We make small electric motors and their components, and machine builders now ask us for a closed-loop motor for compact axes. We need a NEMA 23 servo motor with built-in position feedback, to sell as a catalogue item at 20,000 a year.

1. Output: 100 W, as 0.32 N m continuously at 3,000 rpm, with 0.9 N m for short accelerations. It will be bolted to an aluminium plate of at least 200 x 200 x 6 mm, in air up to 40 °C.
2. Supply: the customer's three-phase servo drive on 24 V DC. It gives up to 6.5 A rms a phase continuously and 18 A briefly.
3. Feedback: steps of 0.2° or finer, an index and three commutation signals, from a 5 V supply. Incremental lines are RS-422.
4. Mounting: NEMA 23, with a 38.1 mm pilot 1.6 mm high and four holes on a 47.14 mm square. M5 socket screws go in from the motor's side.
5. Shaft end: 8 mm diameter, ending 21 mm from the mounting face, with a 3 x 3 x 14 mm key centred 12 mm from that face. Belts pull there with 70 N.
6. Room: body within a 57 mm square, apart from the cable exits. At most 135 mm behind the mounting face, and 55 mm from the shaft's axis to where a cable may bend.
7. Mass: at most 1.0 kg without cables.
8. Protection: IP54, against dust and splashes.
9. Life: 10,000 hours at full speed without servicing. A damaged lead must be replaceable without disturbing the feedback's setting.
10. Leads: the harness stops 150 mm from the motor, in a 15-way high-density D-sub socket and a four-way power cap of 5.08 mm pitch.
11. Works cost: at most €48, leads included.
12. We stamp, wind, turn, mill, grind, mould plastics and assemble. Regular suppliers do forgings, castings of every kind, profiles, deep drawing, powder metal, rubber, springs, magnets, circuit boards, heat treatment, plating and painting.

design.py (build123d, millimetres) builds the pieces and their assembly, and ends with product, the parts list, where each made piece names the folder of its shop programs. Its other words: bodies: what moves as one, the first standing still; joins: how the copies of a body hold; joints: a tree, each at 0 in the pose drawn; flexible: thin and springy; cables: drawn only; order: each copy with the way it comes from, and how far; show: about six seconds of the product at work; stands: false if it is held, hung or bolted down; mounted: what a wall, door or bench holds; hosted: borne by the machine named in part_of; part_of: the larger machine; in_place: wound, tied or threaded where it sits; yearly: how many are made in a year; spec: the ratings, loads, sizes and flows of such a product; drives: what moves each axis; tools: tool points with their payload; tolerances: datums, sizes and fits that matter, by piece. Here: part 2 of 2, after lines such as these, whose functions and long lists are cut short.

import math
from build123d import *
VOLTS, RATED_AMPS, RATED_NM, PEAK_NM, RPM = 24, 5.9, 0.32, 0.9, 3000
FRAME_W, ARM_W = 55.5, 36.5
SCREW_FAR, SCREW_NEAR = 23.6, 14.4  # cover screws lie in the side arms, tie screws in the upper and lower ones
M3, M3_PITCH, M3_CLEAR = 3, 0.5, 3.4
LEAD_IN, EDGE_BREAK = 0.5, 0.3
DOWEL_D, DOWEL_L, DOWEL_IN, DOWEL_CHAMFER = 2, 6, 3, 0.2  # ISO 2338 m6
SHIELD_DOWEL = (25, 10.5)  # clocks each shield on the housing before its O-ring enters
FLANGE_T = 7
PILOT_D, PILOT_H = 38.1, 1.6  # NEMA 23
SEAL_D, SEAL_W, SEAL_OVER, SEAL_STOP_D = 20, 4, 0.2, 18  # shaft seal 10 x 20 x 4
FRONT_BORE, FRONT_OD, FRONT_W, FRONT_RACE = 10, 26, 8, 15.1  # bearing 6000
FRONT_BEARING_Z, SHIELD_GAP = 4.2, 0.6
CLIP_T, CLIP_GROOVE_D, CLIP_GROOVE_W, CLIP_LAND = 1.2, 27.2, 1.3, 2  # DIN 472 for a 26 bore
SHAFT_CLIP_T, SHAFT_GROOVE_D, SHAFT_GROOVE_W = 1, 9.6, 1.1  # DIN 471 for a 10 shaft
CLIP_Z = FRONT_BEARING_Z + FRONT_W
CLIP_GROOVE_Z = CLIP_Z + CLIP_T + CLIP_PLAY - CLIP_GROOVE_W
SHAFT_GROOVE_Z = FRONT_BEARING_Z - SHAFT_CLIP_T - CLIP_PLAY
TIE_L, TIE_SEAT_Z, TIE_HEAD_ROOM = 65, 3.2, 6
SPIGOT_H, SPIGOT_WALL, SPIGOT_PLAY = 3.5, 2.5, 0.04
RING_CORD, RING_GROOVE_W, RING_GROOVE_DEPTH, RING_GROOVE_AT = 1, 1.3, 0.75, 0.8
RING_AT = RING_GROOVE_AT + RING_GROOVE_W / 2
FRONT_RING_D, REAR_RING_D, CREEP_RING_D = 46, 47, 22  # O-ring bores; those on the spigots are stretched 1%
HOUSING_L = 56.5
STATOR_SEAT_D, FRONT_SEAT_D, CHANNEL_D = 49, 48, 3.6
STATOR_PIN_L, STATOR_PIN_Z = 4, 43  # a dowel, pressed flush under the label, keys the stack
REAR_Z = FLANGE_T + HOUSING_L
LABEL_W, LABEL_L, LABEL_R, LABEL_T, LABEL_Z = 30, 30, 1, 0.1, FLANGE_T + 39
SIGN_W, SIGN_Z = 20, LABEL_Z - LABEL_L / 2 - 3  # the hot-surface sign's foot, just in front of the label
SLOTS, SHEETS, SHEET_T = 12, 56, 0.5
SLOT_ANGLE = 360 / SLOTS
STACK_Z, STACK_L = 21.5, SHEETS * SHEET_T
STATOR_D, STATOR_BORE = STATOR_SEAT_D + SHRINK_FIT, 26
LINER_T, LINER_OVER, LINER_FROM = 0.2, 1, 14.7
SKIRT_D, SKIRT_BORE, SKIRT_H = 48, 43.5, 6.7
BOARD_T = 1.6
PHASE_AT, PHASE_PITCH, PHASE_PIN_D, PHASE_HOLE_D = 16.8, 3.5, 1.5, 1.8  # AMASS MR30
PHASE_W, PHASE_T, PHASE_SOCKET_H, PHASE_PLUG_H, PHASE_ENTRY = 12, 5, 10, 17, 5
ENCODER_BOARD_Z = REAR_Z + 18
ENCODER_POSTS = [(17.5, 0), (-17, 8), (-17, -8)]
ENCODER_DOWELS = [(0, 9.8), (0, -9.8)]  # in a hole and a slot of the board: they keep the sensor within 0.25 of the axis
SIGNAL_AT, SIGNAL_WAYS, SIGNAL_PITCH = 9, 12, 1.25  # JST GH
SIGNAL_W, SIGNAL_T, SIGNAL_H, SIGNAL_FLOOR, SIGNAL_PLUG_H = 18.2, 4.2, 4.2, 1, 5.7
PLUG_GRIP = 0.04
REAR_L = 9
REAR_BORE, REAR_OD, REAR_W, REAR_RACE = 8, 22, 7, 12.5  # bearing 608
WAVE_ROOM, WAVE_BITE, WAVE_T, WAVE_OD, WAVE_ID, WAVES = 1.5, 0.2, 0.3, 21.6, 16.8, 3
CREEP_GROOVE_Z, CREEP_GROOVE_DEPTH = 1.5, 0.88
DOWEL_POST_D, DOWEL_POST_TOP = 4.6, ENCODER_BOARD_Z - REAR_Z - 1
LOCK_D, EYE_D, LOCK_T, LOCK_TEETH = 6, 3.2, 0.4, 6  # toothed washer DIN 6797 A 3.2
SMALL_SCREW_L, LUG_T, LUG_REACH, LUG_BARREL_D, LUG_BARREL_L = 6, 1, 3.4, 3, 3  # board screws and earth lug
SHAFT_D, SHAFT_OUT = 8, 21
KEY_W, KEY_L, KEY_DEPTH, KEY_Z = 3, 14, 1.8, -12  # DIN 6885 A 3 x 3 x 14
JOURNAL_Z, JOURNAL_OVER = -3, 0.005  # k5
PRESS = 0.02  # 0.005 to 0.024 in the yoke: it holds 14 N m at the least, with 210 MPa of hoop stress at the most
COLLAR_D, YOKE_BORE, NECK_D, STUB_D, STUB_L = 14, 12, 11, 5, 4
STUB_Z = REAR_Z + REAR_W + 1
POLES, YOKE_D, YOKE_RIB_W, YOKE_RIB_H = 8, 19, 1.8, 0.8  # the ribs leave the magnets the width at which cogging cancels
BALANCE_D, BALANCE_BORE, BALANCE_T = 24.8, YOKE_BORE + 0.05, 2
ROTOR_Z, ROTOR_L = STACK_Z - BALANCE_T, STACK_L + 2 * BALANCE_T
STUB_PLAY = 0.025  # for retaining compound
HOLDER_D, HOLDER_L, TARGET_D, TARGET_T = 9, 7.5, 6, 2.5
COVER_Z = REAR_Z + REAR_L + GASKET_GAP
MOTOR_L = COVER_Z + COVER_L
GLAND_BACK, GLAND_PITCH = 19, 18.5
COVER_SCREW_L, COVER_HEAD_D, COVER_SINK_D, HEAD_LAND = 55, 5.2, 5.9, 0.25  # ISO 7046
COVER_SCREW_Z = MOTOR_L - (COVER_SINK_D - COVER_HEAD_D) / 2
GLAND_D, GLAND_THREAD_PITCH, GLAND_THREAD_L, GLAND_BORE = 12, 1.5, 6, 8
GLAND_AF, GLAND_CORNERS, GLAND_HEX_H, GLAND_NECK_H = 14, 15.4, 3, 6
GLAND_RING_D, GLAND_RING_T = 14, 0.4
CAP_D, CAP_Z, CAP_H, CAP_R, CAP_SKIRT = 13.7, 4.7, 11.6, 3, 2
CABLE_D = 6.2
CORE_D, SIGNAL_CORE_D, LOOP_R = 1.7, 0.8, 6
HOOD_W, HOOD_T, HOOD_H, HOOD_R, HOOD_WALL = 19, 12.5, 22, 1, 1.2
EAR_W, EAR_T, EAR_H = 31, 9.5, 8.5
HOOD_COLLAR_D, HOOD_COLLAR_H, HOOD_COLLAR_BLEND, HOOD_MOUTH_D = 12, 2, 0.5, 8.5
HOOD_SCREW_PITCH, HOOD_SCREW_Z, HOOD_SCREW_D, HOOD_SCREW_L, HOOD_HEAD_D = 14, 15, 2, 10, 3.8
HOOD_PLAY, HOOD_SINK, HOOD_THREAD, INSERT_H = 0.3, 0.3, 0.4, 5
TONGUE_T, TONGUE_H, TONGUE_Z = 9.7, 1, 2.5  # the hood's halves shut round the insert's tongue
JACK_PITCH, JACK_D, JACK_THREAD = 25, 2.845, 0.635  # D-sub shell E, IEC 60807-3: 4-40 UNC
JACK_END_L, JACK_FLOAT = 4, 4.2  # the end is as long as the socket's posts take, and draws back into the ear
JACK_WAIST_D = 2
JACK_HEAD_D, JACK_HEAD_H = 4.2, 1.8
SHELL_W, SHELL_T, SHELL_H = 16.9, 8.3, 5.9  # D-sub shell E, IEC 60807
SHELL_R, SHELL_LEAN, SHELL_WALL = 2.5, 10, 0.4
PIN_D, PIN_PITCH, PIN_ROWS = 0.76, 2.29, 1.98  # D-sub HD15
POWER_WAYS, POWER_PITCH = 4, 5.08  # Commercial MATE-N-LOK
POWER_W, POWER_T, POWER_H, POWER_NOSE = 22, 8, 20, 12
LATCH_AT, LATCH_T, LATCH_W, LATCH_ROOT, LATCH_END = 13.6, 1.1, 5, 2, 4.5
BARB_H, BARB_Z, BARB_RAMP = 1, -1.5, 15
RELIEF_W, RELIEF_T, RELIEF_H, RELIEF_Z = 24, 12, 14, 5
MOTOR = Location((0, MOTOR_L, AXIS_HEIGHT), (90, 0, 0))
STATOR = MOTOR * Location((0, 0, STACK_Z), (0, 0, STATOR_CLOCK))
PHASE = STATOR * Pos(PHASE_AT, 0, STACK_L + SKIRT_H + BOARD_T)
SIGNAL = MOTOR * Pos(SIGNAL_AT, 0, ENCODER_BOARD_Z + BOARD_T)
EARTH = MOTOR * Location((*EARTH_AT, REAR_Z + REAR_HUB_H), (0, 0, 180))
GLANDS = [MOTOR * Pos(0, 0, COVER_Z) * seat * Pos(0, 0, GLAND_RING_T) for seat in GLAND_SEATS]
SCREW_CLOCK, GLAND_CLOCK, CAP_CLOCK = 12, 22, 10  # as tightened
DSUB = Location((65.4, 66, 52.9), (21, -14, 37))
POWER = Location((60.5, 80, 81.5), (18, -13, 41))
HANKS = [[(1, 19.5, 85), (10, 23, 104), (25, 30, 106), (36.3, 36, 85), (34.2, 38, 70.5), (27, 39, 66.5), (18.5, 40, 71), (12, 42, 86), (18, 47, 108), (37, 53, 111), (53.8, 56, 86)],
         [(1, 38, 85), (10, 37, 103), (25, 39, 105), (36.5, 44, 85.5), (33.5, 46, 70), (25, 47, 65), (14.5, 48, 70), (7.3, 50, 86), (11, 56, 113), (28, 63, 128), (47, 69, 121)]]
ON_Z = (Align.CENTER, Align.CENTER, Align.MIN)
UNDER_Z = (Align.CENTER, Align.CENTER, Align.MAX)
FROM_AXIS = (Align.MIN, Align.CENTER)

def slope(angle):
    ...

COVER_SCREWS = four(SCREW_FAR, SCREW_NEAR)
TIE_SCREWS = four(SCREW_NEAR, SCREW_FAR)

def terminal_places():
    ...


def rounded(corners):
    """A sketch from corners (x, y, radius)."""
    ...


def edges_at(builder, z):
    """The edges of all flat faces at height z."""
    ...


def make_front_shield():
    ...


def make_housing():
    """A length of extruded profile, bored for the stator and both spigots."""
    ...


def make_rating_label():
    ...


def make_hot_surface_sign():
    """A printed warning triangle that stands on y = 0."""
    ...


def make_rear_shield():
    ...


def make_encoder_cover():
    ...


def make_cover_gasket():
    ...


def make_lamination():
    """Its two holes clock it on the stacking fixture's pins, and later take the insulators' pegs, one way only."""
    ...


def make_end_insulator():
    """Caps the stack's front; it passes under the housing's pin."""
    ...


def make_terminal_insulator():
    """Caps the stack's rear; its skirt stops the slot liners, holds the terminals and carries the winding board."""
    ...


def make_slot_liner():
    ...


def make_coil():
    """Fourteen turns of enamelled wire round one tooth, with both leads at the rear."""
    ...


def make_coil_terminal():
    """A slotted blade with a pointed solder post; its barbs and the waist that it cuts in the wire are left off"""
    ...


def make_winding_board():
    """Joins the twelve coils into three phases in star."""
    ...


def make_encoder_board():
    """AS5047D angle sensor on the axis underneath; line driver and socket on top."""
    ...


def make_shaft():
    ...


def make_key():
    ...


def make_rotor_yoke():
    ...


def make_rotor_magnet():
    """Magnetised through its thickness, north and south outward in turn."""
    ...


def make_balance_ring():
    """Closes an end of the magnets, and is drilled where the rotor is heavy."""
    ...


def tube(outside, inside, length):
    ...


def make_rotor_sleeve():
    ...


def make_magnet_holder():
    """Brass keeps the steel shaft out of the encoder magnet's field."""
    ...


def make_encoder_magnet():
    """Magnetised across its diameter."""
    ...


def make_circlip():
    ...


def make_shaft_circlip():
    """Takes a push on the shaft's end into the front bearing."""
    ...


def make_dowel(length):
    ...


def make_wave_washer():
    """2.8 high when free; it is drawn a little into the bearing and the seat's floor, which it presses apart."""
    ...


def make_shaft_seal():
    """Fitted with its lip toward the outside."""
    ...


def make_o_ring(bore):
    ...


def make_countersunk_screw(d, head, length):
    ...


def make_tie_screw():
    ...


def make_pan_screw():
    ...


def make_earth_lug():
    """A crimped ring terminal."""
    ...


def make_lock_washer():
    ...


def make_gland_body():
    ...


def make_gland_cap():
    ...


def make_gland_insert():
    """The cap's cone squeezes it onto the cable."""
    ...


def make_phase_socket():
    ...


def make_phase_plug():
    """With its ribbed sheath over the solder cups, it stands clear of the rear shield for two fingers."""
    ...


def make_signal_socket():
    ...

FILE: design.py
def signal_outline(grip):
    """The latch on one side keys the plug."""
    with BuildSketch() as outline:
        Rectangle(SIGNAL_T - 1.6 + grip, SIGNAL_W - 2 + grip)
        Rectangle(SIGNAL_T / 2 - 0.4, 6, align=FROM_AXIS)
    return outline.sketch


def make_signal_plug():
    with BuildPart() as plug:
        extrude(signal_outline(PLUG_GRIP), SIGNAL_PLUG_H)
        with Locations((0, 0, SIGNAL_PLUG_H)), GridLocations(0, SIGNAL_PITCH, 1, SIGNAL_WAYS):
            Box(1, 0.9, 2, align=UNDER_Z, mode=Mode.SUBTRACT)
    return plug.part


def make_hood_half(tapped):
    """One half of the D-sub's metal hood, on the -y side of its seam."""
    face = Plane.XZ.offset(HOOD_T / 2)
    screws = [(side * HOOD_SCREW_PITCH / 2, HOOD_SCREW_Z) for side in (-1, 1)]
    with BuildPart() as hood:
        Box(HOOD_W, HOOD_T, HOOD_H, align=ON_Z)
        fillet(hood.edges(), HOOD_R)
        with BuildSketch(Plane.YZ):
            RectangleRounded(EAR_T, EAR_H, HOOD_R, align=(Align.CENTER, Align.MIN))
        extrude(amount=EAR_W / 2, both=True)
        with Locations((0, 0, HOOD_H - HOOD_R)):
            Cylinder(HOOD_COLLAR_D / 2, HOOD_COLLAR_H + HOOD_R, align=ON_Z)
        fillet(hood.edges().sort_by(Axis.Z)[-1], HOOD_R)
        fillet(edges_at(hood, HOOD_H).filter_by(GeomType.CIRCLE), HOOD_COLLAR_BLEND)
        # room for the contacts, cable clamp and mouth
        Box(HOOD_W - 2 * HOOD_WALL, SHELL_T, HOOD_H / 2, align=ON_Z, mode=Mode.SUBTRACT)
        with Locations((0, 0, TONGUE_Z - HOOD_PLAY / 2)):
            Box(HOOD_W - 2 * HOOD_WALL, TONGUE_T + HOOD_PLAY, TONGUE_H + HOOD_PLAY, mode=Mode.SUBTRACT)
        with Locations((0, 0, HOOD_H + HOOD_COLLAR_H)):
            CounterBoreHole(CABLE_D / 2, HOOD_MOUTH_D / 2, 2 * HOOD_COLLAR_H)
        # the halves shut round each jack screw's waist, and leave its end room to draw back
        with GridLocations(JACK_PITCH, 0, 2, 1):
            Cylinder((JACK_D + HOOD_PLAY) / 2, JACK_FLOAT, align=ON_Z, mode=Mode.SUBTRACT)
            Hole((JACK_WAIST_D + HOOD_PLAY) / 2)
        # label field, and a pocket in each ear
        with BuildSketch(face):
            with Locations((0, 4.5)):
                RectangleRounded(HOOD_W - 3.5, 5.5, 0.5)
        extrude(amount=-0.4, mode=Mode.SUBTRACT)
        with BuildSketch(Plane.XZ.offset(EAR_T / 2)):
            with Locations((0, EAR_H / 2)), GridLocations((EAR_W + HOOD_W) / 2, 0, 2, 1):
                RectangleRounded(4, EAR_H - 3, 0.5)
        extrude(amount=-2, mode=Mode.SUBTRACT)
        with Locations(face), Locations(*screws):
            if tapped:
                Hole(HOOD_SCREW_D / 2)
            else:
                CounterSinkHole(HOOD_SCREW_D / 2 + 0.1, HOOD_HEAD_D / 2 + HOOD_SINK, counter_sink_angle=90)
        split(bisect_by=Plane.XZ)
    return hood.part


def d_outline(grow):
    x, y, r, lean = SHELL_W / 2 + grow, SHELL_T / 2 + grow, SHELL_R + grow, SHELL_T * slope(SHELL_LEAN)
    return rounded([(x - lean, y, r), (lean - x, y, r), (-x, -y, r), (x, -y, r)])


def make_dsub_insert():
    """D-shaped shell with fifteen pins in three rows."""
    with BuildPart() as insert:
        extrude(d_outline(SHELL_WALL), -SHELL_H)
        with BuildSketch(Plane.XY.offset(-SHELL_WALL)):
            add(d_outline(0))
        extrude(amount=-SHELL_H, mode=Mode.SUBTRACT)
        Box(HOOD_W - 2 * HOOD_WALL - HOOD_PLAY, SHELL_T - HOOD_PLAY, INSERT_H, align=ON_Z)
        with Locations((0, 0, TONGUE_Z)):
            Box(HOOD_W - 2 * HOOD_WALL - HOOD_PLAY, TONGUE_T, TONGUE_H)
        with Locations(*[((abs(row) - 0.5) * PIN_PITCH / 2, row * PIN_ROWS) for row in (-1, 0, 1)]), GridLocations(PIN_PITCH, 0, 5, 1):
            Cylinder(PIN_D / 2, SHELL_H - SHELL_WALL, align=UNDER_Z)
    return insert.part


def make_jack_screw():
    """Captive in the hood's ear, between its head and its threaded end; the socket's post pushes it back until it is turned."""
    with BuildPart() as screw:
        Cylinder(JACK_WAIST_D / 2, EAR_H, align=ON_Z)
        Cylinder(JACK_D / 2, JACK_END_L, align=UNDER_Z)
        with Locations((0, 0, EAR_H)):
            Cylinder(JACK_HEAD_D / 2, JACK_HEAD_H, align=ON_Z)
        chamfer(screw.edges().sort_by(Axis.Z)[0], 0.4)
        fillet(screw.edges().sort_by(Axis.Z)[-1], 1)
        with Locations((0, 0, EAR_H + JACK_HEAD_H)):
            Box(0.7, 2 * JACK_HEAD_D, JACK_HEAD_H / 2, align=UNDER_Z, mode=Mode.SUBTRACT)
    return screw.part


def make_power_plug():
    """Four sockets in a row (U, V, W, earth); two cut corners key it. A barbed arm on each side locks in the cap until its end is pinched."""
    back, root = LATCH_AT + LATCH_T, LATCH_ROOT - POWER_NOSE
    with BuildPart() as plug:
        Box(POWER_W, POWER_T, POWER_H - POWER_NOSE, align=ON_Z)
        with BuildSketch() as nose:
            Rectangle(POWER_W - 2, POWER_T - 2)
            chamfer(nose.vertices().group_by(Axis.Y)[-1], 1.2)
        extrude(amount=-POWER_NOSE)
        with BuildSketch(Plane.XZ):
            add(rounded([(POWER_W / 2 - 2, -POWER_NOSE, 0), (back, -POWER_NOSE, LATCH_ROOT), (back, BARB_Z - BARB_H / slope(BARB_RAMP), 0),
                         (back + BARB_H, BARB_Z, 0), (back, BARB_Z, 0), (back, LATCH_END - 3, 0), (back + BARB_H / 2, LATCH_END - 2.5, 0),
                         (back + BARB_H / 2, LATCH_END, 0.5), (LATCH_AT, LATCH_END, 0), (LATCH_AT, root, 1), (POWER_W / 2 - 2, root, 0)]))
            mirror(about=Plane.YZ)
        extrude(amount=LATCH_W / 2, both=True)
        with GridLocations(POWER_PITCH, 0, POWER_WAYS, 1):
            Cylinder(1.5, POWER_NOSE, align=UNDER_Z, mode=Mode.SUBTRACT)
    return plug.part


def make_power_hood():
    """The plug's strain relief, with grip ribs and a clamp round the cable."""
    with BuildPart() as hood:
        with BuildSketch(Plane.XZ) as side:
            Rectangle(RELIEF_W, RELIEF_H, align=(Align.CENTER, Align.MIN))
            chamfer(side.vertices().group_by(Axis.Y)[-1], 4)
        extrude(amount=RELIEF_T / 2 - 1, both=True)
        with GridLocations(RELIEF_W / 2, 0, 2, 1):
            Box(1.5, RELIEF_T, RELIEF_H - 2, align=ON_Z)
        with Locations((0, 0, RELIEF_H)):
            Box(RELIEF_W - 10, RELIEF_T - 2, 5, align=ON_Z)
        Box(POWER_W, POWER_T, POWER_H - POWER_NOSE - RELIEF_Z, align=ON_Z, mode=Mode.SUBTRACT)
        Hole(CABLE_D / 2)
    return hood.part


def at(place, x=0.0, y=0.0, z=0.0):
    return list((place * Pos(x, y, z)).position)


def way(place, x=0.0, y=0.0, z=0.0):
    return list((place * Pos(x, y, z)).position - place.position)


def copies(name, count):
    return [f"{name}-{k + 1}" for k in range(count)]


def thread(male, d, pitch, start, end):
    return {"male": male, "d": d, "pitch": pitch, "from": list(start), "to": list(end)}


def fit(x, y, z, size, **more):
    """The limits of the round feature at a point."""
    return {"at": [x, y, z], "size": size, **more}


def level(x, y, z, within):
    """The limits of the flat face at a point, from the first datum."""
    return {"at": [x, y, z], "place": within}


def put(names, direction, travel):
    return {"put": [names] if isinstance(names, str) else names, "from": direction, "travel": travel}


def cable(d, finish, *points):
    return {"d": d, "finish": finish, "through": [["frame", point, direction] for point, direction in points]}


def lead(gland, hank, plug, mouth, contacts):
    """A sheathed cable from inside its gland, round its hank, to the contacts of its plug."""
    points = [at(gland, z=CAP_Z + CAP_H), *hank, at(plug, z=mouth)]
    bends = [(list(here), list((Vector(*after) - Vector(*before)).normalized())) for before, here, after in zip(points, points[1:], points[2:])]
    inward = way(plug, z=-1)
    return cable(CABLE_D, "black rubber", (at(gland, z=-GLAND_THREAD_L), UP), (points[0], UP), *bends, (points[-1], inward), (at(plug, z=contacts), inward))


def phase_core(side, colour):
    """From the power cable's sheath to the phase plug, in a loop that lets the cover come off."""
    mouth, turn_z = PHASE_SOCKET_H + PHASE_PLUG_H, MOTOR_L - 12
    x = (side - 3) * (CORE_D + 0.5)
    return cable(CORE_D, f"{colour} plastic", (at(GLANDS[1], side * (CORE_D + 0.1), 0 if side else -CORE_D, -GLAND_THREAD_L), DOWN),
                 (at(MOTOR, x, 13, turn_z - 13), REAR), (at(MOTOR, x, -1, turn_z), DOWN),
                 *[(at(PHASE, 0, side * PHASE_PITCH, mouth + z), FRONT) for z in (8, -2)])


def signal_core(pin, colour):
    """From the encoder cable's sheath, round a loop that lets the cover come off, to its place in the signal plug."""
    row, column = divmod(pin, 3)
    spacing, mouth = SIGNAL_CORE_D + 0.3, SIGNAL_FLOOR + SIGNAL_PLUG_H
    beside, outward = (1 - column) * spacing, (1.5 - row) * spacing
    quarters = [MOTOR * Location((SIGNAL_AT * (k + 1) / 4, -LOOP_R, MOTOR_L - GLAND_BACK + LOOP_R), (-90 * k, 0, 0)) for k in range(4)]
    return cable(SIGNAL_CORE_D, f"{colour} plastic", (at(GLANDS[0], beside, outward, -GLAND_THREAD_L), DOWN),
                 *[(at(place, beside, 0, -LOOP_R - outward), way(place, y=-1)) for place in quarters],
                 *[(at(SIGNAL, 0, ((SIGNAL_WAYS - 1) / 2 - pin) * SIGNAL_PITCH, mouth + z), FRONT) for z in (1, -1.5)])


def earth_core():
    """From the power cable's sheath to the earth lug, with the most slack of all the cores."""
    loop = [((6.5, 18.5, -39.5), RIGHT), ((16, 17.5, -30), REAR), ((16, 17.5, -19), REAR),
            ((10, 17, -13), LEFT), ((4, 16.5, -19), FRONT), ((3, 16.5, -39.5), FRONT)]
    return cable(CORE_D, "green plastic", (at(GLANDS[1], 0, CORE_D, -GLAND_THREAD_L), DOWN),
                 *[(at(MOTOR, x, y, MOTOR_L + z), heading) for (x, y, z), heading in loop],
                 *[(at(EARTH, LUG_REACH + x, 0, LUG_BARREL_D / 2), RIGHT) for x in (LUG_BARREL_L, 1)])


if __name__ == "__main__":
    lamination, liner, coil = make_lamination(), make_slot_liner(), make_coil()
    magnet, balance_ring = make_rotor_magnet(), make_balance_ring()
    terminal, dowel = make_coil_terminal(), make_dowel(DOWEL_L)
    tie_screw, pan_screw, jack_screw = make_tie_screw(), make_pan_screw(), make_jack_screw()
    cover_screw = make_countersunk_screw(M3, COVER_HEAD_D, COVER_SCREW_L)
    hood_screw = make_countersunk_screw(HOOD_SCREW_D, HOOD_HEAD_D, HOOD_SCREW_L)
    gland_body, gland_cap, gland_insert = make_gland_body(), make_gland_cap(), make_gland_insert()
    gland_ring = tube(GLAND_RING_D, GLAND_D, GLAND_RING_T + 0.1)
    assembly = Compound(children=[
        MOTOR * make_front_shield(),  # Front shield-1
        MOTOR * Pos(0, 0, FLANGE_T) * make_housing(),  # Housing-1
        MOTOR * Location((0, FRAME_W / 2, STATOR_PIN_Z), (90, 0, 0)) * make_dowel(STATOR_PIN_L),  # Stator pin-1
        *[MOTOR * Pos(*SHIELD_DOWEL, z) * dowel for z in (FLANGE_T + DOWEL_IN - DOWEL_L, REAR_Z - DOWEL_IN)],  # Shield dowel
        MOTOR * Location((0, FRAME_W / 2, LABEL_Z), (-90, 0, 0)) * make_rating_label(),  # Rating label-1
        MOTOR * Location((0, FRAME_W / 2, SIGN_Z), (-90, 0, 0)) * make_hot_surface_sign(),  # Hot-surface sign-1
        MOTOR * Pos(0, 0, REAR_Z) * make_rear_shield(),  # Rear shield-1
        MOTOR * Pos(0, 0, REAR_Z + REAR_L) * make_cover_gasket(),  # Cover gasket-1
        MOTOR * Pos(0, 0, COVER_Z) * make_encoder_cover(),  # Encoder cover-1
        MOTOR * Pos(0, 0, FLANGE_T + RING_AT) * make_o_ring(FRONT_RING_D),  # Front O-ring-1
        MOTOR * Pos(0, 0, REAR_Z - RING_AT) * make_o_ring(REAR_RING_D),  # Rear O-ring-1
        *[MOTOR * Location((x, y, TIE_SEAT_Z), (180, 0, 0)) * tie_screw for x, y in TIE_SCREWS],  # Tie screw
        *[MOTOR * Location((x, y, COVER_SCREW_Z), (0, 0, SCREW_CLOCK)) * cover_screw for x, y in COVER_SCREWS],  # Cover screw
        *[STATOR * Pos(0, 0, k * SHEET_T) * lamination for k in range(SHEETS)],  # Stator lamination
        STATOR * Rot(180, 0, 0) * make_end_insulator(),  # End insulator-1
        STATOR * Pos(0, 0, STACK_L) * make_terminal_insulator(),  # Terminal insulator-1
        *[STATOR * Location((0, 0, -LINER_OVER), (0, 0, (k + 0.5) * SLOT_ANGLE)) * liner for k in range(SLOTS)],  # Slot liner
        *[STATOR * Rot(0, 0, k * SLOT_ANGLE) * coil for k in range(SLOTS)],  # Stator coil
        *[STATOR * Pos(0, 0, STACK_L) * place * terminal for place in terminal_places()],  # Coil terminal
        STATOR * Pos(0, 0, STACK_L + SKIRT_H) * make_winding_board(),  # Winding board-1
        PHASE * make_phase_socket(),  # Phase socket-1
        PHASE * Pos(0, 0, PHASE_SOCKET_H) * make_phase_plug(),  # Phase plug-1
        MOTOR * make_shaft(),  # Shaft-1
        MOTOR * Pos(0, SHAFT_D / 2 - KEY_DEPTH, KEY_Z) * make_key(),  # Key-1
        MOTOR * Pos(0, 0, STACK_Z) * make_rotor_yoke(),  # Rotor yoke-1
        *[MOTOR * Location((0, 0, STACK_Z), (0, 0, k * 360 / POLES)) * magnet for k in range(POLES)],  # Rotor magnet
        *[MOTOR * Pos(0, 0, z) * balance_ring for z in (ROTOR_Z, STACK_Z + STACK_L)],  # Balance ring
        MOTOR * Pos(0, 0, STACK_Z) * make_rotor_sleeve(),  # Rotor sleeve-1
        MOTOR * Pos(0, 0, FRONT_BEARING_Z) * tube(FRONT_RACE, FRONT_BORE, FRONT_W),  # Front bearing inner-1
        MOTOR * Pos(0, 0, FRONT_BEARING_Z) * tube(FRONT_OD, FRONT_RACE + SHIELD_GAP, FRONT_W),  # Front bearing outer-1
        MOTOR * Pos(0, 0, REAR_Z) * tube(REAR_RACE, REAR_BORE, REAR_W),  # Rear bearing inner-1
        MOTOR * Pos(0, 0, REAR_Z) * tube(REAR_OD, REAR_RACE + SHIELD_GAP, REAR_W),  # Rear bearing outer-1
        MOTOR * Pos(0, 0, CLIP_Z) * make_circlip(),  # Circlip-1
        MOTOR * Pos(0, 0, FRONT_BEARING_Z - SHAFT_CLIP_T) * make_shaft_circlip(),  # Shaft circlip-1
        MOTOR * Pos(0, 0, REAR_Z + REAR_W + WAVE_ROOM / 2) * make_wave_washer(),  # Wave washer-1
        MOTOR * Pos(0, 0, REAR_Z + CREEP_GROOVE_Z + RING_GROOVE_W / 2) * make_o_ring(CREEP_RING_D),  # Anti-creep O-ring-1
        MOTOR * Location((0, 0, SEAL_W - PILOT_H), (180, 0, 0)) * make_shaft_seal(),  # Shaft seal-1
        MOTOR * Pos(0, 0, STUB_Z) * make_magnet_holder(),  # Magnet holder-1
        MOTOR * Pos(0, 0, STUB_Z + HOLDER_L - TARGET_T) * make_encoder_magnet(),  # Encoder magnet-1
        MOTOR * Pos(0, 0, ENCODER_BOARD_Z) * make_encoder_board(),  # Encoder board-1
        *[MOTOR * Pos(x, y, REAR_Z + DOWEL_POST_TOP - DOWEL_IN) * dowel for x, y in ENCODER_DOWELS],  # Encoder dowel
        *[MOTOR * Pos(x, y, ENCODER_BOARD_Z + BOARD_T) * pan_screw for x, y in ENCODER_POSTS],  # Board screw
        SIGNAL * make_signal_socket(),  # Signal socket-1
        SIGNAL * Pos(0, 0, SIGNAL_FLOOR) * make_signal_plug(),  # Signal plug-1
        EARTH * make_earth_lug(),  # Earth lug-1
        EARTH * Pos(0, 0, LUG_T) * make_lock_washer(),  # Earth washer-1
        EARTH * Pos(0, 0, LUG_T + LOCK_T) * pan_screw,  # Earth screw-1
        *[place * Pos(0, 0, -GLAND_RING_T) * gland_ring for place in GLANDS],  # Gland washer
        *[place * Rot(0, 0, GLAND_CLOCK) * gland_body for place in GLANDS],  # Gland body
        *[place * Pos(0, 0, GLAND_HEX_H + GLAND_NECK_H) * gland_insert for place in GLANDS],  # Gland insert
        *[place * Location((0, 0, CAP_Z), (0, 0, CAP_CLOCK)) * gland_cap for place in GLANDS],  # Gland cap
        DSUB * make_hood_half(False),  # Encoder plug lid-1
        DSUB * Rot(0, 0, 180) * make_hood_half(True),  # Encoder plug hood-1
        DSUB * Pos(0, 0, -HOOD_PLAY / 2) * make_dsub_insert(),  # Encoder plug-1
        *[DSUB * Location((side * HOOD_SCREW_PITCH / 2, HOOD_SINK - HOOD_T / 2, HOOD_SCREW_Z), (90, 0, 0)) * hood_screw for side in (-1, 1)],  # Hood screw
        *[DSUB * Pos(side * JACK_PITCH / 2, 0, 0) * jack_screw for side in (-1, 1)],  # Jack screw
        POWER * make_power_plug(),  # Power plug-1
        POWER * Pos(0, 0, RELIEF_Z) * make_power_hood(),  # Power plug hood-1
    ])

REAR, FRONT, UP, DOWN, LEFT, RIGHT = [0, -1, 0], [0, 1, 0], [0, 0, 1], [0, 0, -1], [-1, 0, 0], [1, 0, 0]
SHEET_NAMES, COIL_NAMES = copies("Stator lamination", SHEETS), copies("Stator coil", SLOTS)
LINER_NAMES, MAGNET_NAMES = copies("Slot liner", SLOTS), copies("Rotor magnet", POLES)
TERMINAL_NAMES = copies("Coil terminal", 2 * SLOTS)
FRONT_SPIGOT_R, REAR_SPIGOT_R = ((seat - SPIGOT_PLAY) / 2 for seat in (FRONT_SEAT_D, STATOR_SEAT_D))
SPIGOT_LAND = SPIGOT_H - 2 * LEAD_IN
K5 = [round(limit - JOURNAL_OVER, 3) for limit in (0.001, 0.007)]
PUNCHED = [-0.025, 0.055]  # a blank grows as its die wears
SIGNAL_COLOURS = ["red", "black", "blue", "white", "green", "white", "yellow", "white", "brown", "grey", "orange", "black"]
GLAND_UNIT = "cable gland M12 x 1.5, nickel-plated brass, for cable 3 to 6.5"
DSUB_UNIT = "D-sub HD15 plug with metal hood and 4-40 jack screws"
POWER_UNIT = "power plug, 4-way MATE-N-LOK 19 A with positive lock and strain relief"

product = {
    "name": "NEMA 23 brushless servo motor with encoder, 24 V 100 W",
    "yearly": 20000,
    "pieces": {
        "Front shield": {"folder": "front_shield", "material": "aluminium A380", "finish": "#464547 paint"},
        "Housing": {"folder": "housing", "material": "aluminium 6063-T6", "finish": "#464547 paint"},
        "Rear shield": {"folder": "rear_shield", "material": "aluminium A380", "finish": "#464547 paint"},
        "Encoder cover": {"folder": "encoder_cover", "material": "aluminium A380", "finish": "cast aluminium"},
        "Rating label": {"folder": "rating_label", "material": "PET", "finish": "#dcdadf plastic"},
        "Hot-surface sign": {"bought": "hot-surface warning sign ISO 7010 W017, 20 mm, self-adhesive polyester", "material": "PET",
                             "finish": "yellow plastic", "grams": 0.02},
        "Cover gasket": {"folder": "cover_gasket", "material": "rubber NBR", "finish": "black rubber"},
        "Stator lamination": {"folder": "stator_lamination", "material": "electrical steel M400-50A", "finish": "steel"},
        "End insulator": {"folder": "end_insulator", "material": "PBT-GF30 V0", "finish": "white plastic"},
        "Terminal insulator": {"folder": "terminal_insulator", "material": "PBT-GF30 V0", "finish": "white plastic"},
        "Slot liner": {"folder": "slot_liner", "material": "PET", "finish": "#e8e2c8 plastic"},
        # soft enamelled wire, class 180: flexible while it is wound, stiff once impregnated
        "Stator coil": {"folder": "stator_coil", "material": "copper", "finish": "#b5602c enamel", "flexible": True},
        "Winding board": {"folder": "winding_board", "material": "FR4"},
        "Encoder board": {"folder": "encoder_board", "material": "FR4"},
        "Shaft": {"folder": "shaft", "material": "stainless steel 420", "finish": "stainless steel"},
        # copper steel MPIF FC-0208-60, which yields above 400 MPa
        "Rotor yoke": {"folder": "rotor_yoke", "material": "sintered steel", "finish": "steel"},
        "Balance ring": {"folder": "balance_ring", "material": "brass C360", "finish": "brass"},
        "Rotor sleeve": {"folder": "rotor_sleeve", "material": "stainless steel 304", "finish": "stainless steel"},
        "Magnet holder": {"folder": "magnet_holder", "material": "brass C360", "finish": "brass"},
        "Rotor magnet": {"bought": "NdFeB arc magnet N42SH, R12.1 x R9.5 x 27.7", "material": "NdFeB", "finish": "nickel", "grams": 3.5},
        "Encoder magnet": {"bought": "NdFeB disc magnet N35H 6 x 2.5, diametrally magnetised", "material": "NdFeB", "finish": "nickel", "grams": 0.53},
        "Key": {"bought": "parallel key DIN 6885 A 3 x 3 x 14", "material": "steel C45", "finish": "steel", "grams": 1},
        "Front bearing inner": {"bought": "BEARING 6000-2Z/C3", "material": "bearing steel 100Cr6", "finish": "steel"},
        "Front bearing outer": {"bought": "BEARING 6000-2Z/C3", "material": "bearing steel 100Cr6", "finish": "steel"},
        "Rear bearing inner": {"bought": "BEARING 608-2Z/C3", "material": "bearing steel 100Cr6", "finish": "steel"},
        "Rear bearing outer": {"bought": "BEARING 608-2Z/C3", "material": "bearing steel 100Cr6", "finish": "steel"},
        "Circlip": {"bought": "internal circlip DIN 472 26 x 1.2", "material": "spring steel", "finish": "blackened steel", "grams": 1.5, "flexible": True},
        "Shaft circlip": {"bought": "external circlip DIN 471 10 x 1", "material": "spring steel", "finish": "blackened steel", "grams": 0.35, "flexible": True},
        "Stator pin": {"bought": f"ISO2338 {DOWEL_D}x{STATOR_PIN_L}"},
        "Shield dowel": {"bought": f"ISO2338 {DOWEL_D}x{DOWEL_L}"},
        "Encoder dowel": {"bought": f"ISO2338 {DOWEL_D}x{DOWEL_L}"},
        "Coil terminal": {"bought": "barbed insulation-displacement terminal for 0.8 magnet wire, with solder post", "material": "brass",
                          "finish": "tin", "grams": 0.05},
        "Wave washer": {"bought": "wave spring washer 21.6 x 16.8 x 0.3, three waves, 2.8 free, 62 N at 1.5", "material": "spring steel",
                        "finish": "blackened steel", "grams": 0.4, "flexible": True},
        "Shaft seal": {"bought": "radial shaft seal 10 x 20 x 4 NBR", "material": "rubber NBR", "finish": "black rubber", "grams": 1.5},
        "Front O-ring": {"bought": f"ORING {FRONT_RING_D}x{RING_CORD}"},
        "Rear O-ring": {"bought": f"ORING {REAR_RING_D}x{RING_CORD}"},
        "Anti-creep O-ring": {"bought": f"ORING {CREEP_RING_D}x{RING_CORD}"},
        # tie, cover and board screws are set with medium thread lock; the earth screw stays dry, on its toothed washer
        "Tie screw": {"bought": f"ISO4762 M3x{TIE_L}"},
        "Cover screw": {"bought": f"countersunk cross-recess screw ISO 7046 M3x{COVER_SCREW_L}", "material": "steel", "finish": "zinc steel", "grams": 2.6,
                        "threads": [thread(True, M3, M3_PITCH, (0, 0, -2), (0, 0, HEAD_LAND - COVER_SCREW_L))]},
        "Board screw": {"bought": f"ISO7045 M3x{SMALL_SCREW_L}"},
        "Earth screw": {"bought": f"ISO7045 M3x{SMALL_SCREW_L}"},
        "Earth washer": {"bought": "toothed lock washer DIN 6797 A 3.2", "material": "spring steel", "finish": "zinc steel", "grams": 0.05},
        "Earth lug": {"bought": "ring terminal M3, 0.75 mm2", "material": "copper", "finish": "tin", "grams": 0.28},
        "Phase socket": {"bought": "3-pin board connector AMASS MR30PB-M, 15 A, 30 A peak", "material": "PA6", "finish": "yellow plastic", "grams": 1.2},
        "Phase plug": {"bought": "3-pin cable plug AMASS MR30-F, 15 A, 30 A peak", "material": "PA6", "finish": "yellow plastic", "grams": 1.3},
        "Signal socket": {"bought": "12-pin board connector JST BM12B-GHS-TBT", "material": "PA6", "finish": "white plastic", "grams": 0.4},
        "Signal plug": {"bought": "12-pin cable plug JST GHR-12V-S", "material": "PBT-GF30", "finish": "white plastic", "grams": 0.3},
        "Gland washer": {"bought": "sealing washer M12, NBR", "material": "rubber NBR", "finish": "black rubber", "grams": 0.1},
        "Gland body": {"bought": GLAND_UNIT, "material": "brass", "finish": "nickel", "grams": 8,
                       "threads": [thread(True, GLAND_D, GLAND_THREAD_PITCH, (0, 0, 0), (0, 0, -GLAND_THREAD_L)),
                                   thread(True, GLAND_D, GLAND_THREAD_PITCH, (0, 0, GLAND_HEX_H), (0, 0, GLAND_HEX_H + GLAND_NECK_H))]},
        "Gland insert": {"bought": GLAND_UNIT, "material": "rubber NBR", "finish": "black rubber", "grams": 0.4},
        "Gland cap": {"bought": GLAND_UNIT, "material": "brass", "finish": "nickel", "grams": 4.5,
                      "threads": [thread(False, GLAND_D, GLAND_THREAD_PITCH, (0, 0, 0), (0, 0, CAP_H - 4))]},
        "Encoder plug": {"bought": DSUB_UNIT, "material": "steel", "finish": "nickel", "grams": 6},
        "Encoder plug lid": {"bought": DSUB_UNIT, "material": "zinc", "finish": "nickel", "grams": 11},
        "Encoder plug hood": {"bought": DSUB_UNIT, "material": "zinc", "finish": "nickel", "grams": 11,
                              "threads": [thread(False, HOOD_SCREW_D, HOOD_THREAD, (x, 0, HOOD_SCREW_Z), (x, -HOOD_T / 2, HOOD_SCREW_Z))
                                          for x in (-HOOD_SCREW_PITCH / 2, HOOD_SCREW_PITCH / 2)]},
        "Hood screw": {"bought": DSUB_UNIT, "material": "steel", "finish": "zinc steel", "grams": 0.3,
                       "threads": [thread(True, HOOD_SCREW_D, HOOD_THREAD, (0, 0, -1), (0, 0, HEAD_LAND - HOOD_SCREW_L))]},
        "Jack screw": {"bought": DSUB_UNIT, "material": "steel", "finish": "zinc steel", "grams": 0.5, "hosted": True,  # in the posts of the drive's socket
                       "threads": [thread(True, JACK_D, JACK_THREAD, (0, 0, 0), (0, 0, -JACK_END_L))]},
        "Power plug": {"bought": POWER_UNIT, "material": "PA6", "finish": "#b5b09c plastic", "grams": 4},
        "Power plug hood": {"bought": POWER_UNIT, "material": "PA6", "finish": "#b5b09c plastic", "grams": 3},
    },
    "bodies": {
        "frame": ["Front shield-1"],
        "rotor": ["Shaft-1", "Key-1", "Rotor yoke-1", *MAGNET_NAMES, *copies("Balance ring", 2), "Rotor sleeve-1",
                  "Front bearing inner-1", "Shaft circlip-1", "Rear bearing inner-1", "Magnet holder-1", "Encoder magnet-1"],
    },
    "joins": [
        *[[a, b, "weld"] for a, b in zip(SHEET_NAMES, SHEET_NAMES[1:])],  # three laser seams along the clamped stack, before it is wound
        *[[sheet, "Housing-1", "press"] for sheet in SHEET_NAMES],  # the housing is shrunk at 190 C onto the welded stack as a whole
        ["End insulator-1", SHEET_NAMES[0], "glue"], ["Terminal insulator-1", SHEET_NAMES[-1], "glue"],  # impregnating resin
        *[[name, "End insulator-1", "glue"] for name in LINER_NAMES],  # impregnating resin
        *[[name, liner_name, "glue"] for name, liner_name in zip(COIL_NAMES, LINER_NAMES)],  # impregnating resin
        *[[name, "Terminal insulator-1", "press"] for name in TERMINAL_NAMES],
        *[[name, COIL_NAMES[k // 2], "clamp"] for k, name in enumerate(TERMINAL_NAMES)],  # the blade's two legs spring onto the wire
        *[[name, "Winding board-1", "solder"] for name in TERMINAL_NAMES],
        *[[name, "Housing-1", "press"] for name in ("Stator pin-1", *copies("Shield dowel", 2))],
        *[[name, "Rear shield-1", "glue"] for name in copies("Encoder dowel", 2)],  # retaining compound
        ["Phase socket-1", "Winding board-1", "solder"], ["Signal socket-1", "Encoder board-1", "solder"],
        ["Phase plug-1", "Phase socket-1", "press"],  # held by its sprung contacts and pulled by hand
        ["Signal plug-1", "Signal socket-1", "press"],  # held by its own latch, which a finger frees
        ["Anti-creep O-ring-1", "Rear bearing outer-1", "press"],  # squeezed on the ring, which can still slide along the axis
        ["Key-1", "Shaft-1", "press"],  # h9 in P9, from just loose to tight; in use the load's hub keeps it in
        ["Shaft seal-1", "Front shield-1", "press"],
        *[[name, "Shaft-1", "press"] for name in ("Rotor yoke-1", "Front bearing inner-1", "Rear bearing inner-1")],
        *[[name, "Shaft-1", "glue"] for name in (*copies("Balance ring", 2), "Magnet holder-1")],  # retaining compound, good to 175 C
        *[[name, other, "glue"] for name in MAGNET_NAMES for other in ("Rotor yoke-1", "Rotor sleeve-1")],
        ["Encoder magnet-1", "Magnet holder-1", "glue"], ["Rating label-1", "Housing-1", "glue"],
        ["Hot-surface sign-1", "Housing-1", "glue"],
    ],
    "joints": [{"name": "shaft", "type": "hinge", "on": "frame", "moves": "rotor", "at": at(MOTOR), "axis": FRONT}],
    "drives": [{"joint": "shaft", "by": ["Stator coil-1", "Rotor magnet-1"], "rated": RATED_NM, "peak": PEAK_NM, "speed": RPM * 6, "brake": False}],
    "tools": [{"on": "Shaft-1", "at": at(MOTOR, z=KEY_Z), "payload_kg": 7}],  # it lifts nothing: this is the rated radial load, 70 N

    # Rails, both from the servo drive in the machine's cabinet, which also has the fuse, the overload limit and the stop button's input:
    #   24 V three-phase PWM, 5.9 A rated and 16 A peak: power plug, power cable 4 x 0.75 mm2, phase plug, winding board, terminals, coils in star.
    #   5 V, 0.1 A: encoder plug, encoder cable 6 x 2 x 0.14 mm2, signal plug, encoder board.
    # The encoder returns A, B and Z as RS-422 pairs and U, V, W for commutation. The earth core ends on the rear shield. No brake, no fan.
    "cables": [
        lead(GLANDS[0], HANKS[0], DSUB, HOOD_H, INSERT_H - 1),
        lead(GLANDS[1], HANKS[1], POWER, RELIEF_Z + RELIEF_H + 6, POWER_H - POWER_NOSE - 1),
        *[signal_core(pin, colour) for pin, colour in enumerate(SIGNAL_COLOURS)],
        phase_core(-1, "red"), phase_core(0, "blue"), phase_core(1, "yellow"), earth_core(),
    ],
    "order": [
        {"group": "rotor", "steps": [
            {"put": ["Shaft-1"]}, put("Balance ring-1", REAR, 60), put("Rotor yoke-1", REAR, 60),
            *[put(name, REAR, 35) for name in MAGNET_NAMES],
            put("Rotor sleeve-1", REAR, 60), put("Balance ring-2", REAR, 30),
            put(["Rear bearing inner-1", "Rear bearing outer-1"], REAR, 20), put("Magnet holder-1", REAR, 10), put("Encoder magnet-1", REAR, 10)]},
        {"group": "connection ring", "steps": [{"put": ["Winding board-1"]}, put("Phase socket-1", REAR, 10)]},
        {"group": "pinned housing", "steps": [
            {"put": ["Housing-1"]}, put("Stator pin-1", UP, 10), put("Shield dowel-1", FRONT, 10), put("Shield dowel-2", REAR, 10)]},
        {"group": "stator", "steps": [
            {"put": [SHEET_NAMES[0]]}, *[put(name, REAR, 5) for name in SHEET_NAMES[1:]],
            put("End insulator-1", FRONT, 10), put("Terminal insulator-1", REAR, 10), put(LINER_NAMES, FRONT, 45),
            *[{"put": [name], "in_place": "wound"} for name in COIL_NAMES],
            put(TERMINAL_NAMES, REAR, 10), put("@connection ring", REAR, 10), put("@pinned housing", FRONT, 60)]},
        {"group": "rear end", "steps": [
            {"put": ["Rear shield-1"]}, put(copies("Encoder dowel", 2), REAR, 10),
            put("Wave washer-1", FRONT, 15), put("Anti-creep O-ring-1", FRONT, 10), put("Rear O-ring-1", FRONT, 10)]},
        {"group": "encoder", "steps": [{"put": ["Encoder board-1"]}, put("Signal socket-1", REAR, 10)]},
        {"group": "cover", "steps": [
            {"put": ["Encoder cover-1"]}, put(copies("Gland washer", 2), UP, 10),
            *[put([f"Gland {part}-{k}" for part in ("body", "insert", "cap")], UP, 15) for k in (1, 2)]]},
        {"put": ["Front shield-1"]},
        put(["Front bearing inner-1", "Front bearing outer-1"], REAR, 15), put("Circlip-1", REAR, 10), put("Front O-ring-1", REAR, 12),
        put("@rotor", REAR, 40), put("Shaft circlip-1", FRONT, 30),
        put("@stator", REAR, 80), put("@rear end", REAR, 25), put(copies("Tie screw", 4), FRONT, 75),
        put("Shaft seal-1", FRONT, 30), put("Key-1", UP, 10), put("Rating label-1", UP, 5), put("Hot-surface sign-1", UP, 5),
        put("@encoder", REAR, 10), put(copies("Board screw", 3), REAR, 12), put("Cover gasket-1", REAR, 25),
        # both cables already run through the cover's glands when their cores are joined
        put("Earth lug-1", REAR, 15), put("Earth washer-1", REAR, 15), put("Earth screw-1", REAR, 20),
        put("Phase plug-1", REAR, 25), put("Signal plug-1", REAR, 10),
        put("@cover", REAR, 25), put(copies("Cover screw", 4), REAR, 60),
        put(["Power plug-1", "Power plug hood-1"], way(POWER, y=1), 30),
        put(["Encoder plug-1", "Encoder plug hood-1", "Encoder plug lid-1", *copies("Hood screw", 2), *copies("Jack screw", 2)], way(DSUB, z=-1), 30),
    ],
    "show": [{"move": {"shaft": 90}, "seconds": 0.8}, {"move": {"shaft": 180}, "seconds": 0.8}, {"move": {"shaft": -180}, "seconds": 1.4},
             {"move": {"shaft": 1080}, "seconds": 3, "steady": True}],
    # The wave washer's room is 1.3 to 1.9 over all limits, so it presses with 42 to 70 N; each circlip has 0.01 to 0.27 of play.
    "tolerances": {
        "Front shield": {"general": "ISO 2768-mK", "datums": [[0, SCREW_FAR + 2, FLANGE_T], [FRONT_SPIGOT_R, 0, FLANGE_T + SPIGOT_LAND]], "features": [
            fit(FRONT_SPIGOT_R, 0, FLANGE_T + SPIGOT_LAND, "h7"),
            fit(FRONT_SPIGOT_R - RING_GROOVE_DEPTH, 0, FLANGE_T + RING_AT, "h8"),
            fit(0, 0, FRONT_BEARING_Z + FRONT_W / 2, "H6", position=0.02, ra=0.8),
            fit(0, 0, SEAL_W / 2 - PILOT_H, "H8", position=0.05, ra=1.6),
            fit(PILOT_D / 2, 0, -PILOT_H / 2, "h7", position=0.05),
            level(FRONT_OD / 2 - 1, 0, FRONT_BEARING_Z, 0.02),
            level((FRONT_OD + CLIP_GROOVE_D) / 4, 0, CLIP_GROOVE_Z + CLIP_GROOVE_W, 0.02)]},
        "Rear shield": {"general": "ISO 2768-mK", "datums": [[0, SCREW_FAR + 2, 0], [REAR_SPIGOT_R, 0, -SPIGOT_LAND]], "features": [
            fit(REAR_SPIGOT_R, 0, -SPIGOT_LAND, "h7"),
            fit(REAR_SPIGOT_R - RING_GROOVE_DEPTH, 0, -RING_AT, "h8"),
            fit(0, 0, REAR_W - 1, "H6", position=0.02, ra=0.8),
            fit(REAR_OD / 2 + CREEP_GROOVE_DEPTH, 0, CREEP_GROOVE_Z + RING_GROOVE_W / 2, "JS9"),
            *[fit(x, y, DOWEL_POST_TOP - 1, "H7", position=0.05) for x, y in ENCODER_DOWELS],
            level(REAR_OD / 2 - 1, 0, REAR_W + WAVE_ROOM, 0.05)]},
        "Housing": {"general": "ISO 2768-mK", "datums": [[0, SCREW_FAR + 2, HOUSING_L], [0, 0, HOUSING_L / 2]], "features": [
            fit(0, 0, HOUSING_L / 2, "H7"),
            fit(0, 0, SPIGOT_H, "H7", position=0.03),
            *[fit(*SHIELD_DOWEL, z, "H7", position=0.1) for z in (1, HOUSING_L - 1)],
            fit(0, FRAME_W / 2 - 1, STATOR_PIN_Z - FLANGE_T, "H7", position=0.2),
            level(0, SCREW_FAR + 2, 0, 0.05)]},
        "Shaft": {"general": "ISO 2768-mK", "datums": [[FRONT_BORE / 2 + 1, 0, CLIP_Z], [FRONT_BORE / 2, 0, CLIP_Z - FRONT_W / 2]], "features": [
            fit(FRONT_BORE / 2, 0, CLIP_Z - FRONT_W / 2, K5, ra=0.4),
            fit(FRONT_BORE / 2, 0, 0, K5, ra=0.4),
            fit(REAR_BORE / 2, 0, REAR_Z + REAR_W / 2, K5, position=0.02, ra=0.4),
            fit(SHAFT_D / 2, 0, KEY_Z, "h6", position=0.02, ra=0.8),
            fit((YOKE_BORE + PRESS) / 2, 0, STACK_Z + STACK_L / 2, "js5", position=0.02),
            fit((STUB_D - STUB_PLAY) / 2, 0, STUB_Z + STUB_L / 2, "js6", position=0.02),
            level(REAR_BORE / 2 + 0.5, 0, REAR_Z, 0.05),
            level((FRONT_BORE + SHAFT_GROOVE_D) / 4, 0, SHAFT_GROOVE_Z, 0.02)]},
        "Stator lamination": {"general": "ISO 2768-fH", "features": [fit(0, STATOR_D / 2, SHEET_T / 2, PUNCHED)]},
        "Rotor yoke": {"general": "ISO 2768-mK", "features": [fit(0, 0, STACK_L / 2, "H6")]},
        "Balance ring": {"general": "ISO 2768-mK", "features": [fit(0, 0, BALANCE_T / 2, "H7")]},
        "Magnet holder": {"general": "ISO 2768-mK", "features": [fit(0, 0, STUB_L / 2, "H7"), fit(0, 0, HOLDER_L - TARGET_T / 2, "H8")]},
    },
    "part_of": "machine axis with a servo drive",
    "stands": False,
    "mounted": ["Front shield-1"],
    "spec": {
        "grams": 850,
        "volts": VOLTS, "watts": 100, "ip": 54, "rpm": RPM,
        "mates": [["Front shield-1", "NEMA 23"]],
        "loads": [{"on": "Shaft-1", "newtons": 70, "way": DOWN, "at": at(MOTOR, z=KEY_Z)}, {"joint": "shaft", "newton_metres": PEAK_NM}],
    },
}
